**Background**

Town parks departments and cleaning contractors sweep footpaths, cycle lanes and squares with ride-on machines and struggle to find drivers. A maker of municipal machines, selling through dealers, wants an autonomous, battery-driven street sweeper for these places. It works among pedestrians and is looked after by ordinary depot staff.

**Goals**

- Clean at least 12,000 m² an hour at 10 km/h.
- Pick up sand, wet leaves, drinks cans and half-litre bottles (65 x 230 mm).
- Hold at least 140 litres of sweepings, lift up to 240 kg of them, and empty itself into an open container with a rim 1.2 m high.
- Carry at least 350 litres of water against dust.
- Work a six-hour shift, then recharge within ten hours with nobody handling a plug.
- Drive between sites at 18 km/h, and climb a short 20% ramp with tank and bin full.

**Constraints**

- At most 3.1 m long, 1.6 m wide and 1.9 m high when driving, over everything that sticks out.
- Turn between walls within a radius of 3.2 m.
- Kerb mass at most 1,400 kg, for paved footways.
- Detect a person lying on the road (200 mm high, ISO 3691-4) and stop without relying on the driving computer.
- Survive knocks against kerbs and posts at working speed.
- Outdoor use in rain, from -10 to 40 °C.
- 150 machines a year.
- Dealer price below €60,000, so tooling must pay back at this volume.

The maker runs a general works for machining, fabrication, finishing and final assembly. Foundries, forges, plastics and rubber moulders, sheet-metal and tube firms, electronics assemblers and component dealers are within reach.

# The design

**What the brief asks of the machine**

At 10 km/h, 12,000 m²/h means sweeping 1.2 m wide. The heaviest driving case is a full tank and a full bin: 1,220 + 400 + 240 = 1,860 kg. On a 20% ramp that needs 3.6 kN, plus 0.37 kN of rolling resistance at 2%. On wheels of 220 mm radius this is 870 N m. The hardest standing case is a full bin held high behind the rear axle.

**Brushes feed a narrow nozzle**

A suction slot across the whole width would be 1.39 m long. Mine is 0.6 m, so the wide one needs 2.3 times the air and a fan of over 4 kW. Instead two front brushes sweep 1.39 m, two middle brushes gather what they leave, and a V-shaped nozzle between the axles lifts it.

The fan has a 212 mm impeller at 6,500 rpm, so its blade tips run at 72 m/s. I estimate 0.35 m³/s at 3 kPa, still to be tested. That gives 20 m/s in the 148 mm duct. A rubber flap leaves 16 mm over the road, and an actuator lifts it 75 mm clear for cans and bottles. The throat leans back 30 degrees so that a bottle can turn upward.

**The bin hangs at the tail**

A bin between the axles would keep the weight central, but it would have to travel past everything behind it to reach a container. At the tail, two 750 mm arms and two equal level links swing it up and back. The trunnion rises 956 mm to 1,816 mm, and after a 135 degree tip the lip stands at 1,816 - 0.707 x (236 + 355) = 1,398 mm.

Two 40 mm cylinders at 12 MPa push 15 kN each. At the top their lever is 98 mm, giving 2.95 kN m. Bin, carrier and load weigh about 350 kg and, with the arms, need about 2.6 kN m there. Each cylinder's lower pin is loaded 15 mm out of its boss: 15 kN x 15 mm on a 25 mm shoulder is 147 MPa.

**A leg, not ballast**

The raised bin puts 350 kg about 1.15 m behind the rear axle, or 400 kg m. Balancing half of that with a weight at the nose takes about 125 kg, most of the 180 kg left under the mass limit. A hydraulic leg instead sets two wheels on the road 537 mm behind the axle before the lift is released.

**Wheels, steering and drive**

The wheelbase is 1,160 mm, with locks of 40 degrees inside and 32 outside. The sensor arms then sweep √(2.20² + 1.82²) = 2.85 m. A 1.4 m wheelbase would sweep 3.3 m and miss the limit.

Two hub motors would need two controllers. One bought 5 kW transaxle with a 16:1 reduction, differential and parking brake costs less to buy and fit. It peaks at 60 x 16 = 960 N m against the 870 needed. Its rated 380 N m holds only about 7%, so the 20% ramp must be short.

The rear axle hangs on two trailing arms and coil-over dampers. Double wishbones in front take the twist of the road. Every pivot of the suspension turns in a replaceable bush.

**Brushes that give way**

Each front brush swings on an upright pin. A 400 N gas spring holds it out, so a side knock moves it inward. A second joint in its leg, held by 600 N, folds for a knock from ahead. I estimate that they yield at about 100 N and 200 N.

Parallel links lift each tool, and a 40 mm slot in the actuator's clevis lets the lowered tool follow the road. Gas springs leave about 40 N on each brush. At the front this takes 40 x 0.7 x 0.196 m = 5.5 N m from a 7 N m gearmotor.

**Energy and water**

A 51.2 V, 280 Ah battery (14.3 kWh) fills the bay between steering gear and nozzle, with a 2 kW wireless receiver beneath it. The tank stands above, from just ahead of the front axle to the front of the nozzle. The pump can deliver 6 L/min, which would empty 400 litres in 67 minutes, so the computer pulses the jets: open for 18% of the time, they make it last 67 / 0.18 = 372 minutes, just over a six-hour shift.

**Seeing a person on the ground**

Five safety laser scanners look out 150 mm above the road, below the skirts at 181 mm. With contact edges and four stop buttons they feed a safety relay that drops the drive contactors directly. The driving computer is not in that chain.

**How 150 a year shapes the pieces**

Pressing tools for doors and panels would not pay back, so the sides are flat 1.9 mm steel with engraved lines and simple folds. Nose, mask, brow, roof and fairing are vacuum-formed ASA, 3.5 mm thick. The walls of the front shells have 1.1 degrees of draft.

The 1.6 m plastic roof is clamped under the lidar's mast, so its rear end moves 972 mm x 78 x 10⁻⁶ x 30 K = 2.3 mm against the steel, and it lies on 4 mm elastic beads. Sun at 40 °C heats it further, and the beads' shear there is yet to be calculated. The sensor arms are hollow, tapered boxes some 300 mm deep but only 84 x 44 mm at the tip, too deep a draw for forming, so they are injection-moulded. The water tank is rotationally moulded HDPE with grooves that stiffen it and hold its straps.

The chassis is sawn S355 tube with laser-cut plates, welded in a jig. Plates that run in close forks are ground to 24.6 mm. Bin and duct are 304 stainless, because they carry wet dirt.

**Cables and hoses**

Power and signal cables are clipped outside the chassis rails, and most rear leads run under the roof ribs. The battery's plus lead passes a lockable isolator in the right side panel. Leads and hoses on the lift arms pass behind the upper pivot and in front of the lower one, so that they slacken as the bin rises.

**Building and servicing it**

The chassis takes suspension, steering, axle, brushes, battery, leg and lift arms first. Tank, pump and electronics follow on the deck, then nozzle, duct, filters and fan. The welded body shell is lowered onto the sills and bolted. Tail, bin, plastic shells, skirts and wheels come last. With the bin up, four screws free the tail cover, and behind it are the filters and the hydraulic unit.

**Check against the brief**

- Cleaning rate: met, 13,900 m²/h from 1.39 m.
- Pickup of sand, leaves, cans and bottles: to be tested.
- Bin: met, about 155 litres below the leaf screen.
- Lifting 240 kg: to be tested. The cylinders have only about 12% in hand at the top, and friction takes part of it.
- Emptying over 1.2 m: height met, but the carrier and its camera hang to about 1.17 m, so the lip reaches only some 100 mm past the rim; docking that closely is still to be proved. A full load caked in place takes some 400 N m near the end of the tip, where a 32 mm cylinder gives only 365 and could stall. The tip cylinder therefore has a 40 mm bore, on an 18 mm rod that clears the trunnion boss: 365 x (40 / 32)² = 570 N m.
- Water: met, about 400 litres.
- Six-hour shift: missed at full suction. Fan 2.0, driving 0.9, brushes 0.25 and the rest 0.25 kW make 3.4 kW, or 4.2 hours before losses. Six hours needs the fan throttled to 14.3 / 6 - 1.4 = 0.98 kW, less losses, and pickup proved at that power.
- Recharge: met above freezing, 7.2 hours at 2 kW, about 8 with losses. The lithium battery must not be charged below 0 °C, so it has a heater of 500 W, which the receiver feeds first. It warms the battery's 128 kg by 15 K in about an hour, for 9 in all before heat lost to the cold air; this is to be tested at -10 °C.
- Speed: met, 20 km/h, but slower in bends with under 178 litres of water, until the bin is emptied.
- 20% ramp: to be tested, and for short climbs only. Peak torque leaves 10% for gear losses and for the cables, hoses and oil not yet weighed.
- Size: met, 2.77 x 1.39 x 1.69 m.
- Turning: met, 2.85 m.
- Kerb mass: met, 1,220 kg before cables, hoses and oil.
- Person on the ground: missed. Narrow blind strips remain beside the rear tyres and the raised front brushes; more scanners must close them, in places still to be worked out, and need a larger relay, as all eleven inputs of this one are taken. The model below has neither yet. Dropping the contactors only cuts the drive: how the relay applies the brakes, and whether the machine stops from 18 km/h within the scanners' range, must still be worked out. Full braking would twist front caliper brackets of 9.5 mm plate a little past their yield point, so they are 12.7 mm thick, which cuts the stress to (9.5 / 12.7)² = 56%; they must still be proved, as must the ears on the rear axle, still 9.5 mm thick. The scanners and their relay, the stopping distance, the proof of the brackets, and the trials of the heater, the throttled fan and the bends all hold up the release.
- Knocks: not shown for a post square ahead. The knee folds by 365 x sin 9° = 57 mm, but mostly inward: only some 32 mm of that is rearward, which 10 km/h uses up in 0.01 s, and then it hits its stop. At the end of its fold a raised front brush lays its bristle tips on the tyre. A longer fold with more room, or a leg that breaks away, has to be designed before release.
- Weather: to be tested in rain and heat. At -10 °C the water in tank, pump and jets freezes; how to drain or heat them, and hold down dust without spray, needs an answer first.
- Price: not costed, nor is the payback of the tools, such as the arms' moulds; both sums are due before release. Flat panels, formed shells and one bought axle serve it.

One trade-off remains in the layout. A full bin takes 240 x 635 / 1,160 = 131 kg off the front wheels, so steering grip with an empty tank needs a trial. Water sits 855 mm ahead of the rear axle, so below 240 x 635 / 855 = 178 litres the computer takes bends at a lower speed, set by that trial, until the bin is emptied.

design.py (build123d, millimetres) builds the pieces and their assembly, and ends with product, the parts list, where each made piece names the folder of its shop programs. Its other words: bodies: what moves as one, the first standing still; joins: how the copies of a body hold; joints: a tree, each at 0 in the pose drawn; stops: copies that meet at the end of a range; loops: pins that close a linkage; rolls: how it runs on the floor; springs: their two ends; cables: drawn only; order: each copy with the way it comes from, and how far; show: about six seconds of the product at work; set: formed after fitting; along: threaded on before the wire is fixed; slings: cloth or cord fast to two bodies; limbs: a latch, tab or flap that bends as part of its piece; carries: the load of its use; yearly: how many are made in a year; spec: the ratings, loads, sizes and flows of such a product; drives: what moves each axis; tools: tool points with their payload. Part 1 of 7:

FILE: design.py
"""Autonomous street sweeper. x across (left side +), y rearward, z up from the road."""
import functools
import math

from build123d import *


X, Y, Z = Vector(1, 0, 0), Vector(0, 1, 0), Vector(0, 0, 1)
SIDES = {"left": 1, "right": -1}

# ---- Stock
SKIN, SHEET, PLATE_5, PLATE_6, PLATE_10, PLATE_13, PLATE_25 = 1.9, 3.04, 4.76, 6.35, 9.53, 12.7, 25.4  # 14 and 11 gauge, 3/16 to 1 inch
FACED = 24.6  # 1 inch plate ground on both faces, where it runs in a close fork or between bush flanges
SHELL = 3.5  # wall of the vacuum-formed covers
GLUE = 0.19  # under what is bonded to them
BOND = 4  # elastic beads under roof and brow, which move 2 mm on the steel in sun and frost
TAPE_W, TAPE_T = 12, 1.1  # foam tape under the glazing of the doors, which moves on the steel likewise and stands proud by this thickness
DRAFT = 1.1  # on their deep walls
TUBE, TUBE_WALL = 38.1, 3
PITCH = {3: 0.5, 4: 0.7, 5: 0.8, 6: 1, 8: 1.25, 10: 1.5, 12: 1.75, 16: 2, 20: 2.5}
RIVET_NUTS, RIVET_BULGE = {6: (9, 8), 8: (11, 10), 10: (13, 12)}, 2  # hole, length of thread
CLEAR = {3: 3.4, 4: 4.5, 5: 5.5, 6: 6.6, 8: 9, 10: 11, 12: 13.5}

# ---- Body
HALF = 530
FRAME_X = HALF - SKIN
SEAM = 3
BELT_Z, SKIRT_Z, ROOF_Z, TAIL_Y = 486, 181, 1380, 1580
CORNER_R = 50
ROOF_EDGE = 51  # the formed roof meets the flat side panels in a seam this far down
NOSE_Y, NOSE_LOW_Z, NOSE_KNEE_Z, NOSE_KNEE_R, NOSE_CHIN_X, NOSE_SIDE_Z = -533, 292, 622, 110, 425, 412
MASK_Y, MASK_Z, BROW_Z, BROW_R, BROW_END_Y = -428, 770, 1123, 285, -37
DOOR_Y, DOOR_TOP_Z = (-360, 426), 1180
FRONT_END_Y = DOOR_Y[0] - SEAM / 2
WINDOW_KNEE_Z, WINDOW_R = 855, 85
ROOF_KNEE_Y, ROOF_KNEE_R, ROOF_TAIL_Z = 1460, 120, 1322
SMALL_HATCH, LARGE_HATCH = (475, 657, 915, 1078), (937, 1341, 747, 1157)
VENT_Y, VENT_TOP_Z, VENT_PITCH, VENT_ROWS, VENT_SLOT = (45, 235), 1322, 13, 7, 5
VENT_DRAIN_Z, VENT_DRAIN, VENT_DRAIN_STEP = 1230, (52, 8), 100
FRONT_ARCH = [(-230, 272), (-202, 362), (-95, 452), (157, 452), (238, 393), (284, 307), (284, SKIRT_Z)]
TRIM_STEP = ((-147, NOSE_SIDE_Z), (-68, BELT_Z))
CREASE_SIZE, CREASE_START, CREASE_RISE, CREASE_TAIL_Y, CREASE_R = (1.2, 0.3), (247, 390), 7, 1445, 45  # the lines in the sides are engraved, not pressed
DOOR_CREASE, SPAT_CREASE, SKIRT_SEAM_Y = [(-356, 679), (-78, 836)], [(-334, 409), (-205, 364)], 889
ARCH_LIP, SPAT_RETURN, SPLASH_HOLE = 20, (47, 299), (13, 218)
REAR_ARCH_R, SKIRT_FLANGE, SPLASH_GUARD = 246, 34, (165, 25, 298)
LAMP_X, LAMP_Z, LAMP_D, LAMP_SEAT_R, LAMP_NECK_D, LAMP_SCREW_R = 374, 415, 102, 63, 60, 41
RECESS_HALF, RECESS_DEPTH, STRIP_HALF, BEZEL_TIP_X, BEZEL_KNEE_X, BEZEL_R, BEZEL_SUNK, BEZEL_WALL = 72, 20, 4, 250, 338, 60, 0.5, 2.6
CORNER_LAMP_Z, CORNER_LAMP_SIZE, CORNER_LAMP_STUDS, CORNER_LAMP_RIM = 946, (222, 24), (-98, 98), 4
MARKER_Y, MARKER_Z, MARKER_LEAD_Z = (-420, 1525), 567, 575
BROW_CAMERA_Z = 1152
ARM_ROOT, ARM_SPLAY, ARM_RISE = (398, -403, 1200), 32, 10
ARM_ROWS = ((-142, 126, 116, 4), (296, 84, 44, 12))  # along the arm, width, height, radius of the lower edges
ARM_WALL, ARM_TOP_R, ARM_CAMERA_AT, ARM_CAMERA_D, ARM_PLUG_AT, ARM_PLUG_D = 3, 16, 232, 31, 35, 8
TONGUE_NECK, TONGUE_W, TONGUE_SCREW_AT, TONGUE_HOLE_D = 28, 60, (-66, -86), 32  # the steel tongue inside the arm
FAIRING_Y, FAIRING_HALF, FAIRING_SHOULDER_Z, FAIRING_TOP_HALF, FAIRING_TOP_Z, FAIRING_R, FAIRING_DRAFT = (520, 722), 352, 1490, 130, 1600, 14, 3
LIDAR_Y, LIDAR_D, LIDAR_H, LIDAR_CAP_D, LIDAR_CAP_H, LIDAR_SCREW_R, LIDAR_CABLE_Y = 608, 84, 72, 150, 13, 49, 30

# ---- Running gear
FRONT_AXLE_Y, REAR_AXLE_Y, AXLE_Z, TYRE_W, RIM_R = 30, 1190, 220, 135, 166
FRONT_WHEEL_X, REAR_WHEEL_X = 352, 457
WHEEL_SEAT, WHEEL_PILOT_D, WHEEL_BOLT_R, WHEEL_WEB, SPOKES = -2, 60, 50, 16, 5  # four M12 on a 100 circle, 60 pilot
WHEEL_BOLT_PITCH, WHEEL_BOLT_L, WHEEL_CONE_D = 1.5, 28, 21.5  # wheel bolts M12 x 1.5 with 60 degree cone seats

# ---- Brushes
FRONT_BRUSH, FRONT_BRUSH_TILT, FRONT_BRUSH_SIZE = (487, -406, 203), 4.5, (219, 104, 128)  # middle of the disc; rim radius, disc radius, height
MID_BRUSH, MID_BRUSH_SIZE = (448, 462, 140), (160, 68, 128)
BRUSH_DIP = 3  # all four lean forward, so that they touch where their bristles run inward
BRUSH_BOLT_R, BRUSH_DISC = 32, 14
GUARD_HALF, GUARD_Y, GUARD_Z, GUARD_SECTION, EDGE_SIZE = 420, -597, 262, (50.8, 25.4), (20, 24)

# ---- Chassis
SILL_H, CROSS, RAIL_SECTION, FRAME_WALL = 76.2, 50.8, (50.8, 76.2), 4.76
FRAME_Z = BELT_Z + SILL_H  # top of the sills and crossmembers
DECK_Z, RAIL_TOP_Z = FRAME_Z + PLATE_6, FRAME_Z - CROSS
RAIL_LOW_Z = RAIL_TOP_Z - RAIL_SECTION[1]
RAIL_X, RAIL_Y, SILL_X = 170, (-420, 1535), FRAME_X - TUBE / 2
CROSS_Y = (-80, 140, 440, 745, 1290, 1510)
DECK_HALF, DECK_Y, DECK_TONGUE = 486, (-45, 1538), (305, -105)
BODY_BOLT_Y = (-250, 340, 780, 1420)
GUARD_BOLTS = [(y, (RAIL_LOW_Z + RAIL_TOP_Z) / 2) for y in (-395, -345)]

# ---- Body frame
PILLAR_Y = {"A": DOOR_Y[0] + SEAM / 2 + TUBE / 2, "B": 450.5, "C": 912.5, "D": TAIL_Y - TUBE / 2}
PILLAR_FOOT_Z, HEADER_Z, TOP_RAIL_Z, WAIST_Z, TAIL_PILLAR_Z = FRAME_Z + TUBE, 1159, 1308, 1200, 1262
TOP_RAIL_Y, RIB_Y, BROW_STAY_X = (BROW_END_Y + 1, 1440), (BROW_END_Y + 4, 290, LIDAR_Y, 1000, 1400), 200
BLOCK_SIZE, BLOCK_Z = (31.75, 15.875, 40), {"Nose": (630, 725), "Mask": (830, 1070)}
HINGE_SET, HINGE_BACK, HINGE_HALF, HINGE_LEAF, SIDE_PILLAR_W = 5, 9.5, 40, 38, 19.05
HINGE_REACH = PILLAR_Y["B"] - SIDE_PILLAR_W / 2 - DOOR_Y[1] - HINGE_BACK
LATCH_Z, LATCH_SCREWS, LATCH_T = 950, (-26, 26), 20
TAIL_SCREW_Z, TAIL_LAMP = (640, 900, 1160), (250, 1280)
STOP_BUTTON_X, STOP_BUTTON_Y = 390, {"brow": -75, "roof": 1350}  # one on top of each corner, in reach of a person there and away from the bin lift
ISOLATOR_AT, ISOLATOR_D, ISOLATOR_DEPTH, ISOLATOR_HALF, ISOLATOR_STUD = (830, 880), 60, 55, 34, 17  # in the right side panel; half spacing of its screws and of its studs
HATCH_RELEASE = (462, 525)  # in the tail panel

# ---- Front corners and rear axle
KINGPIN_X, WISHBONE_X, WISHBONE_L, WISHBONE_Z, WISHBONE_HALF, WISHBONE_PRONG = 248, 48, 150, 85, 72.6, 26
KNUCKLE, KNUCKLE_HALF, UPRIGHT_FOOT, UPRIGHT_EYE_Z, FRONT_DAMPER_Z = 50.8, 41, 76.9, 122, 540
KINGPIN_L, KINGPIN_SEAT_Z, SPINDLE_SPIGOT, SPINDLE_PRESS = 130, 52.5, 36, 0.06
PIVOT_SEAT, WISHBONE_SEAT, ARM_SEAT, FORK_LEAD = 14, 18, 25, 1  # every pivot turns in a bush that can be changed; lead-in at the mouth of a fork
STEER_BALL, STEER_ARM_Z, RACK_TRAVEL = (-20, 110, 8), -23, 61  # full lock is 40 degrees inside and 32 outside
RACK_FEET = [(u, v) for u in (-13, 13) for v in (-55, 48)]
HUB_SPAN, HUB_FLANGE, SPACER_TUBE, BEARING, BEARING_CORNER = (-62, 14), (63.5, -24), 31.75, (25, 52, 15), 1  # ISO 6205
DISC_R, DISC_T, CALIPER_FACE, CALIPER_BOLTS = 105, 6, -64, [(-100, -30), (-100, 30)]
TRAIL_X, TRAIL_PIVOT, AXLE_PAD_Z, AXLE_BOLT_Y, REAR_DAMPER_Z = 310, (850, 250), 178, 48, (150, 470)
WHEEL_TRAVEL, REAR_SWING, HANGER_GAP = 22, 4, PLATE_25 + 5  # the gap takes an eye with two bush flanges and 1 mm of play

# ---- Brush and nozzle lifts
LINK_L, LINK_GAP, LINK_W, LINK_WAIST, LIFT_ANCHOR, POST_EYE = 200, 70, 49.6, 30, (-6, 225), 125
FLOAT_SLOT = 40  # in the clevis of each lift actuator: a lowered tool rests on the road by its own weight, and follows it 60 mm up and 35 down
FORK_IN, FORK_OUT = PLATE_25 + 2, 34.8  # takes coated plate at the top of its rolling tolerance, EN 10029
ACTUATORS = {"swing": (208, 50, 36), "lift": (205, 60, FLOAT_SLOT + 24)}  # closed length, stroke, and the throat of the rod's clevis, which clears the post over its whole float
GAS_CLOSED, GAS_STROKE, GAS_EYE = 182, 45, 20
SWING_PIVOT, SWING_REACH, SWING_LEVER, SWING_ANCHOR, SWING_RANGE, SLEEVE_H, SLEEVE_D = (400, CROSS_Y[0]), 50, (-40, -80), (116, -130), (-30, 0), 130, 44.45
SLEEVE_Z, SWING_STOP, BREAKAWAY_LUG, BREAKAWAY_POST, BREAKAWAY_Z = DECK_Z + FACED + 2.1, (PLATE_25 / 2 + 9.05, -45), (-50, -76), (133, -92), 629
SWING_TOP_Z = SLEEVE_Z + SLEEVE_H + 2.5  # the end washer leaves 0.6 of play over the ground lever, the turned sleeve and three bush flanges
FRONT_LIFT_Z, FRONT_LIFT_ANGLE, FRONT_LIFT_RANGE = 650, 8, (-28, 3)  # reaches 40 mm below the road, for wear and float
KNEE_LEG, KNEE_TOP_Z, KNEE_RANGE, KNEE_STOP_R, KNEE_STOP_D, KNEE_EYE, KNEE_SPRING_AT = 365, 640, 9, 51, 20, (85, 12), 195  # the stop pin crosses its wide hole as the leg folds
LOW_LIFT_Z, LOW_LIFT_ANGLE, MID_LIFT_RANGE, MID_LIFT_Y = 250, -10, (-13, 19), 735
NOZZLE_LIFT_X, NOZZLE_LIFT_Y, NOZZLE_LIFT_RANGE = 108, 755, (-14, 21)  # the gauge wheels meet the road at -2.6, and the rest is float
NOZZLE_HALF, NOZZLE_Y, NOZZLE_Z, NOZZLE_TAIL_HALF, GAUGE_WHEEL = 300, (716, 815, 941), (27, 109), 85, (783, 49, 40)
THROAT_Y, THROAT_LEAN = 843, 30  # the throat leans back from the hood, so that a bottle of 65 x 230 turns up into the duct
FLAP_HALF, FLAP_T, FLAP_Z, FLAP_TONGUES, FLAP_SLIT, FLAP_STRIP_H = 293, 5, (25, 90), 7, 5, 22
FLAP_HINGE, FLAP_KNUCKLE, FLAP_LEAF, FLAP_SWING = Vector(0, 733, NOZZLE_Z[1] + 1), 8, (2, 20), 68  # lifted, it stands 75 mm over the road
FLAP_DRIVE_X, FLAP_LEVER, FLAP_ANCHOR, FLAP_ACTUATOR = -180, (40, 20), (184, 35), (150, 50)  # the lever's length and forward lean; the anchor's eye from the hinge; closed length and stroke
PILOT_D, PILOT_H = 42, 3  # on the drive flange: centres a brush or the impeller
FLANGE_D, FLANGE_H, BRUSH_DECK_Z, GEARBOX_HALF, BUMP_RING_R, BUMP_RING_D = 82.55, 20, 24, 31, 108, 12.7
FRONT_JET, MID_JET = (12, 98), (0, -76)

# ---- Air path
DUCT_D, DUCT_WALL, DUCT_Y, DUCT_Z, PORT, PORT_D, PORT_FLANGE_D, PORT_Y = 152.4, 2, 860, (470, 700), (160, 1060), 146, 206, 1582
SPIGOT_TOP_Z, HOSE_GRIP, HOSE_CUFF, DUCT_SCREW_R, PORT_GASKET = 202, 40, 24, 92, 20  # the bin, on its stops, squeezes the gaskets by 5
FILTER_HALF, FILTER_Y, FILTER_TOP_Z, PARTITION_Y, FILTER_SIZE, FILTER_Z = 155, (1200, 1550), 1230, 1268, (240, 245, 190), (842, 1092)
FILTER_POST_X, SHAKER_SPRING, DUST_POT, DUST_COLLAR, DUST_POT_H = 133, (1.8, 12.3, 17), (256, 1400), (101.6, 40), 220
FILTER_DOOR, FILTER_FEET = (-148, 148, 600, 1224), [(u, v) for u in (-169, 169) for v in (-125, 103)]
FILTER_GASKET, FILTER_GASKET_W, FILTER_GAP = 10, 11, 10 - SHEET  # shoulder screws 10 long squeeze it by 30%
FAN_AT, SCROLL_W, IMPELLER_R, BLADES, BLADE_SIZE, FAN_EYE_D, FAN_INLET_D = (153, 1000), 130, 106, 8, (56, 59), 130, 133.35
VOLUTE, VOLUTE_LIP = (120, 141, 160, 182), 38  # from the shaft to the scroll below, inboard, above and outboard: the throat is 76 x 130; the angle of its lip
FAN_SCREWS = [(-112, -108), (-125, 145), (165, 145), (62, -260), (62, -400)]
DIFFUSER_X, DIFFUSER_Y, DIFFUSER_H, DIFFUSER_SLOT, DIFFUSER_PITCH, DIFFUSER_ROWS = (224, 374), (925, 1240), 134, 10, 14, 8  # 0.065 m2 of slots let the exhaust out sideways at 5.4 m/s, inside the skirts

# ---- Bin and its lift
BIN_HALF, BIN_Y, BIN_Z, LID_SEAL = 339, (1600, 2050), (385, 1215), 6
LIFT_PIVOT, LEVEL_PIVOT, LIFT_ARM_L, LIFT_REST, LIFT_SWING = (1460, 1061), (1540, 1200), 750, -75, 93
RAM_FOOT, RAM_AT, TRUNNION, TIP_FOOT, TIP_CRANK, TIP_SWING, CARRIER_TUBE = (1100, 625), (195, -25), (1810, 860), (1840, 380), (1779, 755), 135, (1760, 275)
TOWER_X, BOSS_PROUD, LIFT_GRIP, EYE_W = 414, 17, 30, 29.4  # the eye of a cylinder, or a ground arm with two bush flanges, turns on 30 mm of shoulder
PIN_SEAT, BOSS_L, LID_SWING = 20, 48, 105  # each pin's shoulder stands 20 deep in its boss; the lid stays open past its centre
RAM_STROKE, TIP_STROKE, LEG_STROKE, RAM_RESERVE = 280, 210, 50, 5  # the bin comes to rest on its stops with this much stroke in hand
STOP_SCREW_SET, STOP_BLOCK_L, ARM_STOP_AT = 6, 48, 0.47  # the rest stops are set by 4 mm either way; how far down the straight edge of the arm one meets it
LEG_PIVOT, LEG_FOOT, LEG_L, LEG_RAM_AT, LEG_STOWED, LEG_SWING, LEG_WHEEL = (1490, 280), (1520, 478), 330, 130, -17, 31, (100, 35)
LIFT_X = TOWER_X - BOSS_PROUD - LIFT_GRIP / 2
ARM_CLIPS, CARRIER_CLIPS = [(110, 0), (640, 0)], [(1790, 335), (1805, 690)]  # holes for hose clips
PROP_SCREWS = [(1180, 600), (1380, 600)]
TAIL_OPENING, TAIL_COVER_HALF, TAIL_COVER_SCREWS = (TOWER_X + 20, 1248), 336, {"top": (100, 1275), "low": (280, FRAME_Z - CROSS / 2)}
TAIL_BUMPER_Z, TAIL_BUMPER_DEPTH = 440, 52
CAMERA_TAB_X, CAMERA_TAB_DROP, BEACON = -200, 16, (158, 1287)
SCANNER_SIZE, SCANNER_TOP, SCANNER_SCREWS = (90, 86, 45), 65, [(-30, 45), (30, 45)]  # its case above the hood; heights from the plane that it scans
SCAN_Z = 150  # all five scan under the skirts and the guard, and low enough for a person lying on the road (200 mm, ISO 3691-4)
FRONT_SCANNER, FLANK_SCANNER, REAR_SCANNER = (0, -240, SCAN_Z), (440, 830, SCAN_Z), (446, 1500, SCAN_Z)  # middle of the back face

# ---- Tank, battery and electrics
TANK_HALF, TANK_Y, TANK_H, TANK_R, TANK_WALL, TANK_RIB, STRAP_Y = 450, (-42, 712), 670, 45, 6, (57, 20), (75, 255, 435, 615)
TANK_RIB_X, TANK_CAP, TANK_FILL, TANK_OUTLET, TANK_OVERFLOW = (-260, 0, 260), (-250, 165), (525, 985), (145, DECK_Z + 70), (380, 525)
TANK_PLAY, TANK_RAIL_H, TANK_CHOCK_X, TANK_CHOCK, STRAP_LUG, STRAP_SCREW_Z, STRAP_END = 4, 30, 360, (60, 45, 80), (22, 80), 60, 4  # rails and chocks box the tank in against the equipment panel
BATTERY_HALF, BATTERY_Y, BATTERY_H, BATTERY_EAR = 330, (335, 700), 240, 18
BATTERY_SOCKET_X, BATTERY_SOCKET_DROP, MANAGER_SOCKET, CHARGE_SOCKET_Y = (-258, -226), 60, (-242, 100), 620
PANEL_HALF, PANEL_Y, PANEL_TOP_Z = 300, -51.5, 1190
BOARD_SIZE, BOARD_MARGIN, BOARD_AT, SPACER_H = (130, 90), 6, (175, 865), 10
BOARD_PLUGS = ("supply", "bus", "right headlamp", "right turn lamp", "tail lamps", "shaker", "pump", "left turn lamp", "left headlamp")
BOARD_PLUG_PITCH = 12
# bought units: middle, size and half spacing of their screws
ON_DECK = {"Distribution unit": ((-330, 950), (220, 200, 130), (122, 70)), "Traction controller": ((-235, 1170), (190, 220, 75), (107, 85)),
           "Hydraulic unit": ((-175, 1399), (300, 100, 165), (70, 80)), "Converter": ((-35, 1080), (90, 160, 60), (57, 60)),
           "Auxiliary battery": ((375, 945), (160, 200, 170), (92, 55)), "Water pump": ((170, 966), (100, 190, 100), (62, 50))}
ON_PANEL = {"Computer": ((0, 1075), (290, 190, 85), (157, 70)), "Safety relay": ((-213, 868), (110, 116, 90), (62, 35)),
            "Fuse box": ((-40, 878), (150, 136, 60), (87, 45)), "Brake actuator": ((0, 700), (260, 100, 100), (80, 62))}
UNITS = ON_DECK | ON_PANEL
SOCKET_ROWS = {"Distribution unit": (7, 3), "Traction controller": (7, 1), "Converter": (2, 1), "Auxiliary battery": (2, 1), "Water pump": (4, 1),
               "Computer": (10, 1), "Safety relay": (4, 4), "Fuse box": (5, 5)}
SOCKET_PITCH, SOCKET_H = 26, 12
GROMMET_D, DECK_HOLE_D, DECK_HOLES = 12, 76, {"left": (242, 808), "right": (-242, 808), "motor": (-70, 1222)}
SERVICE_COUPLING, OVERFLOW_HOSE, OVERFLOW_Y = (-290, 1468), 25, 810


# ======== Materials and finishes
S235, S355, DC01, INOX, ALU, ASA, PA12 = "mild steel S235", "structural steel S355", "steel DC01", "stainless steel 304", "aluminium 6061-T6", "ASA", "PA12"
WHITE, SATIN, SKIRT, BLACK, ZINC = "#dcdcde paint", "#19191b paint", "#242426 paint", "#1c1c1e paint", "zinc steel"


# ======== Sketches and features that many pieces share
def sin(a):
    return math.sin(math.radians(a))


def cos(a):
    return math.cos(math.radians(a))


def tan(a):
    return math.tan(math.radians(a))


def ring(radius, count, start=0):
    """Points evenly spaced on a circle."""
    return [(radius * cos(start + 360 * k / count), radius * sin(start + 360 * k / count)) for k in range(count)]


def corners(half_u, half_v):
    return [(-half_u, -half_v), (half_u, -half_v), (half_u, half_v), (-half_u, half_v)]


def outline(points):
    """A polygon of (u, v) or (u, v, corner radius)."""
    with BuildSketch() as sketch:
        Polygon(*[p[:2] for p in points], align=None)
        for u, v, radius in (p for p in points if len(p) > 2 and p[2] > 0):
            fillet(sketch.vertices().sort_by_distance((u, v, 0))[0], radius)
    return sketch.sketch


def window(u0, u1, v0, v1, radius=0):
    return outline([(u0, v0, radius), (u1, v0, radius), (u1, v1, radius), (u0, v1, radius)])


def lobes(circles):
    """The outline that runs anticlockwise round circles (u, v, radius); a negative radius is a hollow, 0 a corner."""
    runs = []
    for (u0, v0, r0), (u1, v1, r1) in zip(circles, circles[1:] + circles[:1]):
        heading = math.atan2(v1 - v0, u1 - u0) - math.asin((r1 - r0) / math.hypot(u1 - u0, v1 - v0))
        out = Vector(math.sin(heading), -math.cos(heading))
        runs.append((Vector(u0, v0) + out * r0, Vector(u1, v1) + out * r1))
    with BuildSketch() as sketch:
        with BuildLine():
            for (start, end), (onward, _) in zip(runs, runs[1:] + runs[:1]):
                Line(start, end)
                if (onward - end).length > 1e-6:
                    TangentArc(end, onward, tangent=end - start)
        make_face()
    return sketch.sketch


def inset(points, by):
    """An open line of points moved to its left."""
    ways = [(Vector(*b[:2]) - Vector(*a[:2])).normalized() for a, b in zip(points, points[1:])]
    lefts = [Vector(-way.Y, way.X) for way in ways]
    moved = [Vector(*p[:2]) + (a + b) * (by / (1 + a.dot(b))) for p, a, b in zip(points, lefts[:1] + lefts, lefts + lefts[-1:])]
    return [(p.X, p.Y) for p in moved]


def bent(path, thickness, radius):
    """The section of folded sheet: the metal lies left of the path, each bend with that inside radius."""
    other = inset(path, thickness)
    left = [(b[0] - a[0]) * (c[1] - b[1]) > (b[1] - a[1]) * (c[0] - b[0]) for a, b, c in zip(path, path[1:], path[2:])]
    near = [path[0], *[(*p, radius + thickness * turn) for p, turn in zip(path[1:], left)], path[-1]]
    far = [other[0], *[(*p, radius + thickness * (not turn)) for p, turn in zip(other[1:], left)], other[-1]]
    return outline(near + far[::-1])


def slab(sketch, way, start, end, mode=Mode.ADD):
    """Extrudes a sketch along an axis. Its u and v are y, z along X; x, z along Y; x, y along Z."""
    plane = Plane.YZ if way == X else Plane.XZ if way == Y else Plane.XY
    extrude(Pos(way * start) * (plane * sketch), amount=end - start, dir=way, mode=mode)


def plate(sketch, way, thickness, mode=Mode.ADD):
    slab(sketch, way, -thickness / 2, thickness / 2, mode)


def block(x0, x1, y0, y1, z0, z1, radius=0, mode=Mode.ADD):
    slab(window(x0, x1, y0, y1, radius), Z, z0, z1, mode)


def rod(d, spots, way, length, mode=Mode.ADD):
    with Locations(*[Plane(spot, z_dir=way) for spot in spots]):
        Cylinder(d / 2, length, align=(Align.CENTER, Align.CENTER, Align.MIN), mode=mode)


def bore(d, spots, way, depth):
    rod(d, spots, way, depth, Mode.SUBTRACT)


def through(d, spots, way, reach=200):
    """Holes at (u, v), as for slab, through all that lies within reach of the middle plane."""
    bore(d, [Vector((0, u, v) if way == X else (u, 0, v) if way == Y else (u, v, 0)) - way * reach for u, v in spots], way, 2 * reach)


def blind_tap(d, spots, way, depth):
    """A tapped hole, with the tap drill three pitches deeper and its point."""
    core, deeper = round(d - PITCH[d], 1) / 2, depth + 3 * PITCH[d]
    section = outline([(0, 0), (d / 2, 0), (d / 2, depth), (core, depth), (core, deeper), (0, deeper + core / tan(59))])
    for spot in spots:
        frame = Plane(spot, z_dir=way)
        revolve(frame * (Plane.XZ * section), Axis(spot, way), mode=Mode.SUBTRACT)


def turned(profile):
    """Revolves (radius, z) or (radius, z, corner radius) about Z."""
    revolve(Plane.XZ * outline(profile), Axis.Z)


def box_tube(width, height, wall, way, start, end):
    slab(window(-width / 2, width / 2, -height / 2, height / 2, 1.5 * wall), way, start, end)
    slab(window(wall - width / 2, width / 2 - wall, wall - height / 2, height / 2 - wall, wall / 2), way, start, end, Mode.SUBTRACT)


def screw_way(d, spots, way, across, wall):
    """In a tube: a hole for the head and the key in the near wall, and one for the shank in the far wall."""
    bore(2 * d, [Vector(spot) - way * across / 2 for spot in spots], way, wall)
    bore(CLEAR[d], spots, way, across / 2)


def thread(d, spots, way, depth, male=False, pitch=None):
    """The threads of a bought part."""
    return [{"male": male, "d": d, "pitch": pitch or PITCH.get(d, 1.5), "from": list(Vector(spot)), "to": list(Vector(spot) + way * depth)} for spot in spots]


def tap(threads):
    for one in threads:
        run = Vector(one["to"]) - Vector(one["from"])
        bore(one["d"], [one["from"]], run.normalized(), run.length)


def other_hand(part):
    with BuildPart() as piece:
        add(part)
        mirror(about=Plane.YZ, mode=Mode.REPLACE)
    return piece.part


def frame_at(origin, z_dir=Z, x_dir=None):
    return Plane(origin, x_dir=x_dir, z_dir=z_dir).location


# ======== Front shells, roof and fairing
def side_drafts(wall):
    """Trims a front shell to its drafted side walls."""
    front, back = HALF - wall - (FRONT_END_Y - NOSE_Y + 50) * tan(DRAFT), HALF - wall + 100 * tan(DRAFT)
    slab(outline([(-front, NOSE_Y - 50), (front, NOSE_Y - 50), (back, FRONT_END_Y + 100), (-back, FRONT_END_Y + 100)]), Z, 0, ROOF_Z, Mode.INTERSECT)


@functools.cache
def lamp_recess(wall):
    """The V-shaped valley between the headlamps, with a round seat at each end."""
    slope = (RECESS_HALF - STRIP_HALF) / RECESS_DEPTH
    grow, floor = wall * math.hypot(1, slope) - wall * slope, NOSE_Y + RECESS_DEPTH + wall
    mouth = STRIP_HALF + grow + slope * RECESS_DEPTH
    seat = LAMP_SEAT_R + 0.65 * wall
    with BuildPart() as recess:
        slab(outline([(floor - RECESS_DEPTH - 5, -mouth), (floor - RECESS_DEPTH, -mouth), (floor, -STRIP_HALF - grow), (floor, STRIP_HALF + grow), (floor - RECESS_DEPTH, mouth), (floor - RECESS_DEPTH - 5, mouth)]), X, -LAMP_X, LAMP_X)
        with Locations(*[Plane((s * LAMP_X, floor, 0), x_dir=X * -s, z_dir=-Y) for s in (1, -1)]):
            Cone(seat, seat + RECESS_HALF + 1 - LAMP_SEAT_R, RECESS_DEPTH + 2, align=(Align.CENTER, Align.CENTER, Align.MIN))
    return Pos(0, 0, LAMP_Z) * recess.part


@functools.cache
def nose_body(wall):
    lean = (MASK_Y - NOSE_Y) / (MASK_Z - NOSE_KNEE_Z)
    top, front, knee = inset([(MASK_Y + 40 * lean, MASK_Z + 40), (NOSE_Y, NOSE_KNEE_Z), (NOSE_Y, NOSE_LOW_Z - 30)], wall)
    back = FRONT_END_Y + 40
    with BuildPart() as body:
        plate(outline([top, (*front, NOSE_KNEE_R - wall), knee, (back, knee[1]), (back, top[1])]), X, 3 * HALF)
        side_drafts(wall)
        fillet([e for e in body.edges() if abs(e.center().X) > HALF - 20 and e.bounding_box().size.Z > 5 and e.center().Y < FRONT_END_Y], CORNER_R - wall)
        add(lamp_recess(wall), mode=Mode.SUBTRACT)
    return body.part


def chin_cut(s):
    """What is trimmed off a lower corner of the nose, seen from the front."""
    run = (HALF - NOSE_CHIN_X - 8, NOSE_SIDE_Z - NOSE_LOW_Z)
    return [(s * (NOSE_CHIN_X - 60), NOSE_LOW_Z), (s * NOSE_CHIN_X, NOSE_LOW_Z, 60), (s * (NOSE_CHIN_X + run[0]), NOSE_SIDE_Z, 12), (s * (HALF + 20), NOSE_SIDE_Z)]


LAMP_SCREWS = ring(LAMP_SCREW_R, 3, 90)


def make_nose():
    with BuildPart() as piece:
        add(nose_body(0))
        add(nose_body(SHELL), mode=Mode.SUBTRACT)
        block(-HALF, HALF, NOSE_Y, FRONT_END_Y, NOSE_LOW_Z, MASK_Z - 0.5, mode=Mode.INTERSECT)
        for s in (1, -1):
            slab(outline([*chin_cut(s), (s * (HALF + 20), NOSE_LOW_Z - 20), (s * (NOSE_CHIN_X - 60), NOSE_LOW_Z - 20)]), Y, NOSE_Y - 1, 0, Mode.SUBTRACT)
            bore(LAMP_NECK_D + 2, [(s * LAMP_X, NOSE_Y, LAMP_Z)], Y, 40)
            bore(CLEAR[4], [(s * LAMP_X + u, NOSE_Y, LAMP_Z + v) for u, v in LAMP_SCREWS], Y, 40)
            bore(8, [(s * HALF, MARKER_Y[0], MARKER_LEAD_Z)], X * -s, 20)
    return piece.part


def make_lamp_bezel():
    face, floor, tip, knee = NOSE_Y + BEZEL_SUNK, NOSE_Y + RECESS_DEPTH, BEZEL_TIP_X - LAMP_X, BEZEL_KNEE_X - LAMP_X
    ramp = outline([(tip, floor + 1), (tip, floor - 2.5), (knee, face), (100, face), (100, floor + 1)])
    with BuildPart() as hollow:
        slab(Pos(0, BEZEL_WALL) * ramp, Z, -100, 100)
        block(-BEZEL_R - 22, 100, NOSE_Y, 0, -100, 100, mode=Mode.INTERSECT)
        bore(LAMP_D + 1 + 2 * BEZEL_WALL, [(0, NOSE_Y, 0)], Y, 40)
    with BuildPart() as piece:
        add(Pos(-LAMP_X, 0, -LAMP_Z) * lamp_recess(-GLUE))
        slab(ramp, Z, -100, 100, Mode.INTERSECT)
        slab(lobes([(tip, 0, STRIP_HALF + 2), (knee, -BEZEL_R, 0), (0, 0, BEZEL_R), (knee, BEZEL_R, 0)]), Y, NOSE_Y, 0, Mode.INTERSECT)
        bore(LAMP_D + 1, [(0, NOSE_Y, 0)], Y, 40)
        add(hollow.part, mode=Mode.SUBTRACT)
    return piece.part


def make_lamp_strip():
    with BuildPart() as piece:
        slab(window(0.5 - BEZEL_TIP_X, BEZEL_TIP_X - 0.5, -STRIP_HALF, STRIP_HALF), Y, -2, 0)
    return piece.part


@functools.cache
def mask_body(wall):
    with BuildPart() as body:
        block(-2 * HALF, 2 * HALF, MASK_Y + wall, FRONT_END_Y + 40, MASK_Z - 30, BROW_Z + 30)
        side_drafts(wall)
        fillet(body.edges().filter_by(Axis.Z).group_by(Axis.Y)[0], CORNER_R - wall)
    return body.part


def corner_lamp_frame(s):
    """On the mask's corner, z outward and x upward."""
    centre_y = MASK_Y + CORNER_R
    centre = Vector(s * (HALF - (FRONT_END_Y - centre_y) * tan(DRAFT) - CORNER_R / cos(DRAFT)), centre_y, CORNER_LAMP_Z)
    out = Vector(s * sin(45), -cos(45), 0)
    return Plane(centre + out * CORNER_R, x_dir=Z, z_dir=out)


def make_mask():
    with BuildPart() as piece:
        add(mask_body(0))
        add(mask_body(SHELL), mode=Mode.SUBTRACT)
        block(-HALF, HALF, MASK_Y, FRONT_END_Y, MASK_Z + 0.5, BROW_Z - 1, mode=Mode.INTERSECT)
        for lamp in map(corner_lamp_frame, (1, -1)):
            bore(CLEAR[4], [lamp.from_local_coords((u, 0, 2)) for u in CORNER_LAMP_STUDS], -lamp.z_dir, 10)
            bore(8, [lamp.from_local_coords((0, 0, 2))], -lamp.z_dir, 10)
    return piece.part


@functools.cache
def brow_body(wall):
    low, back = BROW_Z - 30, BROW_END_Y + 40
    front, side = MASK_Y + wall - 30 * tan(DRAFT), HALF - wall + 30 * tan(DRAFT)
    lean = (ROOF_Z - wall - low) * tan(DRAFT)
    with BuildPart() as body:
        plate(outline([(front, low), (back, low), (back, ROOF_Z - wall), (front + lean, ROOF_Z - wall, BROW_R - wall)]), X, 3 * HALF)
        plate_reach = 2 * (ROOF_Z - wall - low)
        slab(outline([(-side, low), (side, low), (side - 2 * lean, low + plate_reach), (2 * lean - side, low + plate_reach)]), Y, NOSE_Y, back, Mode.INTERSECT)
        fillet([e for e in body.edges() if abs(e.center().X) > HALF - 20 and e.center().Y < back - 1 and e.center().Z > low + 1], CORNER_R - wall)
    return body.part


def arm_plan(s):
    """x under the sensor arm, z up, from the floor."""
    return Plane((s * ARM_ROOT[0], ARM_ROOT[1], 0), x_dir=(s * sin(ARM_SPLAY), -cos(ARM_SPLAY), 0), z_dir=Z)


def arm_frame(s):
    """x along the middle of the sensor arm."""
    return Plane(arm_plan(s).location * Pos(0, 0, ARM_ROOT[2]) * Rot(0, -ARM_RISE, 0))


HOOP_TOP_Z = HEADER_Z + TUBE / 2
BROW_CENTRE = Vector(0, MASK_Y + (ROOF_Z - BROW_R - BROW_Z) * tan(DRAFT) + BROW_R / cos(DRAFT), ROOF_Z - BROW_R)
BROW_NORMAL = Vector(0, -math.sqrt(BROW_R ** 2 - (BROW_CAMERA_Z - BROW_CENTRE.Z) ** 2), BROW_CAMERA_Z - BROW_CENTRE.Z)
BROW_CAMERA = Plane(BROW_CENTRE + BROW_NORMAL, x_dir=X, z_dir=BROW_NORMAL)


BUTTON_HOLE = 22.5  # IEC 60947-5-1


def stop_buttons(shell):
    return [Vector(s * STOP_BUTTON_X, STOP_BUTTON_Y[shell], ROOF_Z) for s in (1, -1)]


def make_brow():
    with BuildPart() as piece:
        add(brow_body(0))
        add(brow_body(SHELL), mode=Mode.SUBTRACT)
        block(-HALF, HALF, MASK_Y, BROW_END_Y, BROW_Z + 0.5, ROOF_Z, mode=Mode.INTERSECT)
        block(-2 * HALF, 2 * HALF, FRONT_END_Y, 0, BROW_Z, DOOR_TOP_Z + SEAM / 2, mode=Mode.SUBTRACT)
        bore(BUTTON_HOLE, stop_buttons("brow"), -Z, 10)
        bore(12.5, [BROW_CAMERA.from_local_coords((0, 0, 2))], -BROW_CAMERA.z_dir, 12)
        for arm in map(arm_plan, (1, -1)):
            bore(TONGUE_HOLE_D, [arm.from_local_coords((50, 0, HOOP_TOP_Z + PLATE_10 / 2))], -arm.x_dir, 90)
    return piece.part


ARM_TAPER = math.degrees(math.atan((ARM_ROWS[0][2] - ARM_ROWS[1][2]) / 2 / (ARM_ROWS[1][0] - ARM_ROWS[0][0])))
ARM_CAMERA = Plane((ARM_CAMERA_AT, 0, -ARM_ROWS[1][2] / 2 - (ARM_ROWS[1][0] - ARM_CAMERA_AT) * tan(ARM_TAPER)), x_dir=(cos(ARM_TAPER), 0, sin(ARM_TAPER)), z_dir=(sin(ARM_TAPER), 0, -cos(ARM_TAPER)))
ARM_CAMERA_SCREWS = corners(24, 24)


def arm_body(wall):
    sections = []
    for along, width, height, radius in ARM_ROWS:
        half, high = width / 2 - wall, height / 2 - wall + wall * tan(ARM_TAPER)
        sections.append(Plane.YZ.offset(along - wall) * outline([(-half, -high, radius - wall), (half, -high, radius - wall), (half, high, ARM_TOP_R - wall), (-half, high, ARM_TOP_R - wall)]))
    with BuildPart() as body:
        loft(sections, ruled=True)
        fillet(body.edges().group_by(Axis.X)[-1], radius - 0.5 - wall)
    return body.part


def brow_at_arm():
    return arm_frame(1).location.inverse() * brow_body(0)


def arm_plug_frame(s):
    """On the rounded inner top edge of the arm, z outward."""
    ends = [Vector(along, s * (ARM_TOP_R - width / 2), height / 2 - ARM_TOP_R) for along, width, height, _ in ARM_ROWS]
    out = Vector(0, -s * sin(35), cos(35))
    centre = ends[0] + (ends[1] - ends[0]) * ((ARM_PLUG_AT - ends[0].X) / (ends[1].X - ends[0].X))
    return Plane(centre + out * ARM_TOP_R, x_dir=X, z_dir=out)


@functools.cache
def make_sensor_arm_left():
    with BuildPart() as piece:
        add(arm_body(0))
        add([arm_body(ARM_WALL), brow_at_arm()], mode=Mode.SUBTRACT)
        bore(ARM_CAMERA_D, [ARM_CAMERA.from_local_coords((0, 0, 1))], -ARM_CAMERA.z_dir, 6)
        bore(CLEAR[3], [ARM_CAMERA.from_local_coords((u, v, 1)) for u, v in ARM_CAMERA_SCREWS], -ARM_CAMERA.z_dir, 6)
        bore(ARM_PLUG_D, [arm_plug_frame(1).from_local_coords((0, 0, 1))], -arm_plug_frame(1).z_dir, 7)
    return piece.part


def make_sensor_arm_right():
    with BuildPart() as piece:
        add(make_sensor_arm_left())
        mirror(about=Plane.XZ, mode=Mode.REPLACE)
    return piece.part


def make_arm_plug():
    with BuildPart() as piece:
        turned([(0, -5), (ARM_PLUG_D / 2 + 0.02, -5, 0.5), (ARM_PLUG_D / 2 + 0.02, -1), (0, -1)])
    return piece.part


def roof_line(down, past=0):
    """The roof's side view from the tail forward, moved inward; down by its edge radius it is the side panels' top edge."""
    slope = (ROOF_Z - ROOF_TAIL_Z) / (TAIL_Y - ROOF_KNEE_Y)
    tail, knee, front = inset([(TAIL_Y, ROOF_TAIL_Z), (ROOF_KNEE_Y, ROOF_Z), (BROW_END_Y + 1 - past, ROOF_Z)], down)
    return [(TAIL_Y + past, tail[1] - (TAIL_Y + past - tail[0]) * slope), (*knee, ROOF_KNEE_R - down), front]


def under_roof(down, past, floor):
    line = roof_line(down, past)
    return outline([(line[-1][0], floor), (line[0][0], floor), *line])


@functools.cache
def roof_body(wall):
    with BuildPart() as body:
        plate(under_roof(wall, 40, 1150), X, 2 * (HALF - wall))
        fillet([e for e in body.edges() if abs(e.center().X) > HALF - 20 and e.center().Z > 1270 and e.bounding_box().size.Y > 5], CORNER_R - wall)
    return body.part


PEDESTAL_SCREWS = [(-40, 0), (40, 0)]
ROOF_CABLE_Y, ROOF_CABLE_D = LIDAR_Y + 70, 25


def make_roof():
    with BuildPart() as piece:
        add(roof_body(0))
        add(roof_body(SHELL), mode=Mode.SUBTRACT)
        slab(under_roof(ROOF_EDGE, 60, 1100), X, -2 * HALF, 2 * HALF, Mode.SUBTRACT)
        block(-HALF, HALF, BROW_END_Y + 1, TAIL_Y - 0.5, 1100, ROOF_Z, mode=Mode.INTERSECT)
        bore(CLEAR[8], [(u, LIDAR_Y + v, ROOF_Z) for u, v in PEDESTAL_SCREWS], -Z, 10)
        bore(ROOF_CABLE_D, [(0, ROOF_CABLE_Y, ROOF_Z)], -Z, 10)
        bore(BUTTON_HOLE, stop_buttons("roof"), -Z, 10)
    return piece.part


@functools.cache
def fairing_body(wall):
    low = ROOF_Z - 20
    foot, shoulder = FAIRING_HALF + 20 * tan(FAIRING_DRAFT), FAIRING_HALF - (FAIRING_SHOULDER_Z - ROOF_Z) * tan(FAIRING_DRAFT)
    line = inset([(foot, low), (shoulder, FAIRING_SHOULDER_Z), (FAIRING_TOP_HALF, FAIRING_TOP_Z), (-FAIRING_TOP_HALF, FAIRING_TOP_Z), (-shoulder, FAIRING_SHOULDER_Z), (-foot, low)], wall)
    front, back, lean = FAIRING_Y[0] + wall, FAIRING_Y[1] - wall, 300 * tan(FAIRING_DRAFT)
    with BuildPart() as body:
        slab(outline([(line[0][0], low), *[(*p, 45 - wall) for p in line[1:-1]], (line[-1][0], low)]), Y, 0, TAIL_Y)
        slab(outline([(front, low), (back, low), (back - lean, low + 300), (front + lean, low + 300)]), X, -HALF, HALF, Mode.INTERSECT)
        fillet([e for e in body.edges() if e.center().Z > low + 1 and e.bounding_box().size.Y < 50], FAIRING_R - wall)
    return body.part


LIDAR_SCREWS = ring(LIDAR_SCREW_R, 3, -90)
FAIRING_SLOPE = math.degrees(math.atan2(FAIRING_TOP_Z - FAIRING_SHOULDER_Z, FAIRING_HALF - (FAIRING_SHOULDER_Z - ROOF_Z) * tan(FAIRING_DRAFT) - FAIRING_TOP_HALF))


def antenna_frame(s):
    """On the fairing's slope, z outward."""
    down = Vector(s * cos(FAIRING_SLOPE), 0, -sin(FAIRING_SLOPE))
    return Plane(Vector(s * FAIRING_TOP_HALF, FAIRING_Y[1] - 85, FAIRING_TOP_Z) + down * 122, x_dir=down, z_dir=(s * sin(FAIRING_SLOPE), 0, cos(FAIRING_SLOPE)))


def make_fairing():
    with BuildPart() as piece:
        add(fairing_body(0))
        add(fairing_body(SHELL), mode=Mode.SUBTRACT)
        split(bisect_by=Plane.XY.offset(ROOF_Z))
        bore(CLEAR[5], [(u, LIDAR_Y + v, FAIRING_TOP_Z) for u, v in LIDAR_SCREWS], -Z, 10)
        bore(14, [(0, LIDAR_Y + LIDAR_CABLE_Y, FAIRING_TOP_Z)], -Z, 10)
        for antenna in map(antenna_frame, (1, -1)):
            bore(12.5, [antenna.origin], -antenna.z_dir, 10)
    return piece.part


def make_lidar_cap():
    rim = LIDAR_CAP_D / 2
    with BuildPart() as piece:
        turned([(CLEAR[5] / 2, 0), (rim, 0, 1.5), (rim, 4, 2), (rim - 32, LIDAR_CAP_H, 80), (5.5, LIDAR_CAP_H), (5.5, 6), (CLEAR[5] / 2, 6)])
    return piece.part


# ======== Side panels, doors, hatches and skirts
def opening(hatch, gap=0):
    return window(hatch[0] - gap, hatch[1] + gap, hatch[2] - gap, hatch[3] + gap, 3 + gap)


def crease(path, face=SKIN / 2):
    width, depth = CREASE_SIZE
    slab(bent(path, width, CREASE_R), X, face - depth, face, Mode.SUBTRACT)


def on_crease(y):
    """The long line that rises from the front wheel arch toward the tail."""
    return y, CREASE_START[1] + (y - CREASE_START[0]) * tan(CREASE_RISE)


def crease_at(z):
    return on_crease(CREASE_START[0] + (z - CREASE_START[1]) / tan(CREASE_RISE))


def make_side_panel():
    front, low = DOOR_Y[1] + SEAM / 2, BELT_Z + SEAM / 2
    top = roof_line(ROOF_EDGE)
    middle = sum(VENT_Y) / 2
    with BuildPart() as piece:
        plate(outline([(front, low), (TAIL_Y, low), *top, (top[-1][0], DOOR_TOP_Z + SEAM / 2), (front, DOOR_TOP_Z + SEAM / 2)]), X, SKIN)
        for hatch in (SMALL_HATCH, LARGE_HATCH):
            slab(opening(hatch, SEAM / 2), X, -SKIN, SKIN, Mode.SUBTRACT)
        with BuildSketch(Plane.YZ):
            with Locations(*[(middle, VENT_TOP_Z - row * VENT_PITCH) for row in range(1, VENT_ROWS)]):
                SlotOverall(VENT_Y[1] - VENT_Y[0], VENT_SLOT)
            with Locations(*[(middle + s * VENT_DRAIN_STEP / 2, VENT_TOP_Z) for s in (1, -1)]):
                SlotOverall(VENT_Y[1] - VENT_Y[0] - VENT_DRAIN_STEP, VENT_SLOT)
            with Locations(*[(middle + s * VENT_DRAIN_STEP / 2, VENT_DRAIN_Z) for s in (1, -1)]):
                SlotOverall(*VENT_DRAIN)
        extrude(amount=SKIN, both=True, mode=Mode.SUBTRACT)
        through(8, [(MARKER_Y[1], MARKER_LEAD_Z)], X)
        crease([crease_at(low + 2), on_crease(CREASE_TAIL_Y), (CREASE_TAIL_Y, ROOF_Z - ROOF_EDGE - 4)])
    return piece.part


ISOLATOR_SCREWS = corners(ISOLATOR_HALF, ISOLATOR_HALF)


def make_side_panel_right():
    y, z = ISOLATOR_AT
    with BuildPart() as piece:
        add(other_hand(make_side_panel()))
        through(ISOLATOR_D + 1, [ISOLATOR_AT], X)
        through(RIVET_NUTS[6][0], [(y + u, z + v) for u, v in ISOLATOR_SCREWS], X)
    return piece.part


def window_edge(gap):
    """The line between the door's paint and its black glazing, from the front upward."""
    low, knee, top = inset([(DOOR_Y[0] + SEAM / 2, MASK_Z), (BROW_END_Y, WINDOW_KNEE_Z), (BROW_END_Y, DOOR_TOP_Z - SEAM / 2)], gap)
    return [(DOOR_Y[0] + SEAM / 2, low[1]), (*knee, WINDOW_R - gap), top]


def make_door():
    front, back, low = DOOR_Y[0] + SEAM / 2, DOOR_Y[1] - SEAM / 2, BELT_Z + SEAM / 2
    with BuildPart() as piece:
        plate(outline([(front, low, 2), (back, low, 2), (back, DOOR_TOP_Z - SEAM / 2, 2), *window_edge(0)[::-1]]), X, SKIN)
        crease(DOOR_CREASE)
    return piece.part


def make_door_right():
    return other_hand(make_door())


def glazing(gap):
    low, knee, top = window_edge(0.5 + gap)
    return [(low[0] - 5 * (gap < 0), low[1]), knee, (top[0], BROW_Z - 1 - gap, 40 - gap), (low[0] - 5 * (gap < 0), BROW_Z - 1 - gap)]


def make_door_window():
    with BuildPart() as piece:
        plate(outline(glazing(0)), X, SKIN)
    return piece.part


def make_door_cap():
    front, back = DOOR_Y[0] + SEAM / 2, BROW_END_Y - 0.5
    with BuildPart() as piece:
        plate(window(front, back, BROW_Z - 28, DOOR_TOP_Z - SEAM / 2), X, SKIN)
        slab(outline(glazing(-1.5)), X, -SKIN, SKIN, Mode.SUBTRACT)
    return piece.part


def make_small_hatch():
    with BuildPart() as piece:
        plate(opening(SMALL_HATCH, -SEAM / 2), X, SKIN)
    return piece.part


def make_large_hatch():
    with BuildPart() as piece:
        plate(opening(LARGE_HATCH, -SEAM / 2), X, SKIN)
    return piece.part


SKIRT_SCREW_X = FRAME_X - TUBE / 2
SKIRT_RIB_Y = {"trim": (-250,), "front": (366,), "rear": (466, 874, 1496)}
SKIRT_SCREWS = {"trim": (-320, -236, -150), "front": (-30, 115, 380), "rear": (480, 910, 1190, 1510)}

def hung_panel(shape, screws):
    """A panel under the belt line, with a top flange that is screwed to the sill."""
    slab(bent([(HALF, 150), (HALF, BELT_Z), (HALF - SKIRT_FLANGE, BELT_Z)], SKIN, SKIN), Y, -400, TAIL_Y)
    slab(shape, X, 0, 2 * HALF, Mode.INTERSECT)
    bore(CLEAR[6], [(SKIRT_SCREW_X, y, BELT_Z) for y in screws], -Z, SKIN)


def make_sill_trim_left():
    low, high = TRIM_STEP
    with BuildPart() as piece:
        hung_panel(outline([(DOOR_Y[0] - 1, low[1]), low, (high[0], high[1] - 6), high, (DOOR_Y[0] - 1, BELT_Z)]), SKIRT_SCREWS["trim"])
    return piece.part


def make_sill_trim_right():
    return other_hand(make_sill_trim_left())


def make_wheel_spat():
    with BuildPart() as piece:
        plate(outline([(DOOR_Y[0] - 1, FRONT_ARCH[0][1], 3), (*FRONT_ARCH[0], 3), FRONT_ARCH[1], TRIM_STEP[0], (DOOR_Y[0] - 1, NOSE_SIDE_Z)]), X, SKIN)
        crease(SPAT_CREASE)
    return piece.part


def make_wheel_spat_right():
    return other_hand(make_wheel_spat())


def make_spat_return():
    width, low = SPAT_RETURN
    with BuildPart() as piece:
        plate(outline([(0, low), (0, NOSE_SIDE_Z), (-width, NOSE_SIDE_Z, 3), (-width, low, 3)]), Y, SKIN)
    return piece.part


def make_front_skirt_left():
    step, end = TRIM_STEP[1][0] + 1, DOOR_Y[1] - 0.75
    with BuildPart() as piece:
        hung_panel(outline([(FRONT_ARCH[2][0] - 3, FRONT_ARCH[2][1]), *[(*p, 20) for p in FRONT_ARCH[3:-1]], (*FRONT_ARCH[-1], 3), (end, SKIRT_Z), (end, BELT_Z), (step, BELT_Z), (step, BELT_Z - 6)]), SKIRT_SCREWS["front"])
        crease([CREASE_START, on_crease(end - 2)], HALF)
    return piece.part


def make_front_skirt_right():
    return other_hand(make_front_skirt_left())


def make_arch_lip():
    *knees, end = FRONT_ARCH[3:-1]
    short = Vector(*end) + (Vector(*knees[-1]) - Vector(*end)).normalized() * 8
    with BuildPart() as piece:
        plate(bent([(knees[0][0] - 24, knees[0][1]), *knees, (short.X, short.Y)], SKIN, 20), X, ARCH_LIP)
    return piece.part


def make_skirt_rib():
    width = SKIRT_FLANGE - SKIN - 1
    with BuildPart() as piece:
        plate(outline([(0, -3), (-3, 0), (-width, 0), (-width, -60, 20), (-8, -200, 5), (0, -200)]), Y, SKIN)
    return piece.part


def make_splash_guard():
    width, leg, height = SPLASH_GUARD
    with BuildPart() as piece:
        plate(bent([(-width, 0), (0, 0), (0, leg)], SKIN, SKIN), Z, height)
        through(6, [(-SPLASH_HOLE[0], k * (SKIRT_Z + height / 2 - SPLASH_HOLE[1])) for k in (1, -1)], Y)
    return piece.part


def make_rear_skirt_left():
    with BuildPart() as piece:
        hung_panel(window(DOOR_Y[1] + 0.75, TAIL_Y, SKIRT_Z, BELT_Z), SKIRT_SCREWS["rear"])
        through(2 * REAR_ARCH_R, [(REAR_AXLE_Y, AXLE_Z - 4)], X, 2 * HALF)
        crease([on_crease(DOOR_Y[1] + 3), crease_at(BELT_Z - 7)], HALF)
        crease([(SKIRT_SEAM_Y, SKIRT_Z + 2), (SKIRT_SEAM_Y, on_crease(SKIRT_SEAM_Y)[1] - 2)], HALF)
    return piece.part


def make_rear_skirt_right():
    return other_hand(make_rear_skirt_left())


# ======== Lamps and sensors
HEADLAMP_THREADS = thread(4, [(u, v, 0) for u, v in LAMP_SCREWS], Z, 9)


def make_headlamp():
    rim = LAMP_D / 2
    with BuildPart() as piece:
        turned([(0, -30), (LAMP_NECK_D / 2, -30, 4), (LAMP_NECK_D / 2, 0), (rim, 0), (rim, 20, 2), (rim - 5, 20), (rim - 5, 12), (30, 12), (22, 3), (0, 3)])
        with Locations((-11, 0, 3), (11, 0, 3)):
            Sphere(10)
        tap(HEADLAMP_THREADS)
    return piece.part


def make_headlamp_halo():
    with BuildPart() as piece:
        turned([(32, 12), (LAMP_D / 2 - 6, 12), (LAMP_D / 2 - 6, 20, 4), (32, 20, 4)])
    return piece.part


CORNER_LAMP_THREADS = thread(4, [(u, 0, 0) for u in CORNER_LAMP_STUDS], Z, 5.5)


def make_corner_lamp():
    with BuildPart() as piece:
        with BuildSketch():
            SlotOverall(*CORNER_LAMP_SIZE)
        extrude(amount=7)
        fillet(piece.edges().group_by(Axis.Z)[-1], 4)
        rod(13, [(u, 0, 7) for u in CORNER_LAMP_STUDS], Z, 1.5)  # caps over its threaded inserts
        fillet(piece.edges().group_by(Axis.Z)[-1], 1.2)
        tap(CORNER_LAMP_THREADS)
    return piece.part


def make_corner_lamp_rim():
    """The lamp's rubber foot, which lies on the round corner of the mask."""
    with BuildPart() as piece:
        with BuildSketch(Plane.XY.offset(2)):
            SlotOverall(*[size + 2 * CORNER_LAMP_RIM for size in CORNER_LAMP_SIZE])
            SlotOverall(*CORNER_LAMP_SIZE, mode=Mode.SUBTRACT)
        extrude(amount=-6)
        through(2 * CORNER_R + 0.2, [(0, -CORNER_R)], X)
    return piece.part


STUD_THREAD = thread(12, [(0, 0, 0)], -Z, 16, male=True)


def make_marker_lamp():
    with BuildPart() as piece:
        turned([(0, 0), (15, 0), (15, 28, 13), (0, 28)])
    return piece.part


def make_antenna():
    with BuildPart() as piece:
        block(-98, 98, -55, 55, 0, 7, 8)
        rod(12, [(0, 0, 0)], -Z, 16)
    return piece.part


def make_arm_camera():
    with BuildPart() as piece:
        block(-29, 29, -29, 29, 0, 2, 5)
        turned([(0, -16), (15, -16), (15, 0), (17, 0), (17, 6, 2), (12, 6), (12, 4), (9, 4), (6, 8, 5), (0, 8)])
        through(CLEAR[3], ARM_CAMERA_SCREWS, Z)
    return piece.part


def make_bullet_camera():
    with BuildPart() as piece:
        turned([(0, -24), (4, -24), (4, -16), (6, -16), (6, 0), (8, 0), (8, 2, 1), (4, 2), (3, 0.5), (0, 0.5)])
    return piece.part


LIDAR_THREAD = thread(5, [(0, 0, LIDAR_H)], -Z, 8)


def make_lidar():
    with BuildPart() as piece:
        turned([(0, 16), (LIDAR_D / 2, 16), (LIDAR_D / 2, LIDAR_H, 2), (0, LIDAR_H)])
        tap(LIDAR_THREAD)
    return piece.part


def make_lidar_base():
    with BuildPart() as piece:
        turned([(0, 0), (LIDAR_SCREW_R + 7, 0), (LIDAR_SCREW_R + 7, 3), (LIDAR_D / 2, 3), (LIDAR_D / 2, 16), (0, 16)])
        through(CLEAR[5], LIDAR_SCREWS, Z)
    return piece.part


# ======== Wheels and brushes; z is outward on a wheel, upward on a brush
WHEEL_BOLTS = ring(WHEEL_BOLT_R, 4, 45)
WHEEL_CONE_H = (WHEEL_CONE_D - CLEAR[12]) / 2 / tan(30)


def make_wheel():
    half, bed = TYRE_W / 2 - 4, 152
    with BuildPart() as piece:
        turned([(WHEEL_PILOT_D / 2 + 0.1, WHEEL_SEAT), (66, WHEEL_SEAT), (66, 30), (bed - 6, 38), (bed - 6, 8 - half), (bed + 2, -half), (RIM_R, -half), (RIM_R, 6 - half), (bed, 6 - half),
                (bed, half - 6), (RIM_R, half - 6), (RIM_R, half, 2), (bed + 2, half, 2), (bed - 4, half - 8), (95, half - 4, 150), (36, half - 14), (30, half - 6, 4), (0, half - 4), (0, half - 10), (WHEEL_PILOT_D / 2 + 0.1, half - 18)])
        with BuildSketch(Plane.XY.offset(20)):
            with PolarLocations(0, SPOKES, 18):
                add(lobes([(88, 0, 15), (128, -38, 9), (136, 0, 9), (128, 38, 9)]))
            with PolarLocations(0, SPOKES, 18 + 180 / SPOKES):
                add(lobes([(100, 0, 3), (138, -11, 4), (138, 11, 4)]))
        extrude(amount=half, mode=Mode.SUBTRACT)
        through(CLEAR[12], WHEEL_BOLTS, Z)
        bore(29, [(u, v, WHEEL_SEAT + WHEEL_WEB) for u, v in WHEEL_BOLTS], Z, half)
        with Locations(*[(u, v, WHEEL_SEAT + WHEEL_WEB) for u, v in WHEEL_BOLTS]):
            Cone(CLEAR[12] / 2, WHEEL_CONE_D / 2, WHEEL_CONE_H, align=(Align.CENTER, Align.CENTER, Align.MAX), mode=Mode.SUBTRACT)
    return piece.part


def make_tyre():
    half, bead = TYRE_W / 2, TYRE_W / 2 - 10
    side = [(152, bead), (RIM_R + 1, bead), (RIM_R + 4, half, 6), (AXLE_Z, half, 26)]
    lining = [(152, bead - 10), (AXLE_Z - 12, bead - 4, 18)]
    with BuildPart() as piece:
        turned([*side, *[(r, -a, *c) for r, a, *c in side[::-1]], *[(r, -a, *c) for r, a, *c in lining], *lining[::-1]])
    return piece.part


BRUSH_BOLTS = ring(BRUSH_BOLT_R, 3, 60)


def disc_brush(rim, disc, height):
    with BuildPart() as piece:
        turned([(PILOT_D / 2 + 0.2, 0), (disc, 0, 3), (disc, -BRUSH_DISC), (rim, -height, 3), (rim - 45, -height), (disc - 22, -BRUSH_DISC), (PILOT_D / 2 + 0.2, -BRUSH_DISC)])
        through(CLEAR[8], BRUSH_BOLTS, Z, 20)
        for u, v in ring(disc - 12, 4, -55):  # nuts of the bristle ring
            slab(Pos(u, v) * hexagon(10), Z, 0, 5)
            rod(6, [(u, v, 5)], Z, 5)
    return piece.part


def make_front_brush():
    return disc_brush(*FRONT_BRUSH_SIZE)


def make_mid_brush():
    return disc_brush(*MID_BRUSH_SIZE)


# ======== Chassis; tubes are built along their length, about their own axis
BATTERY_BOLT_Y = (BATTERY_Y[0] - BATTERY_EAR, BATTERY_Y[1] + BATTERY_EAR)
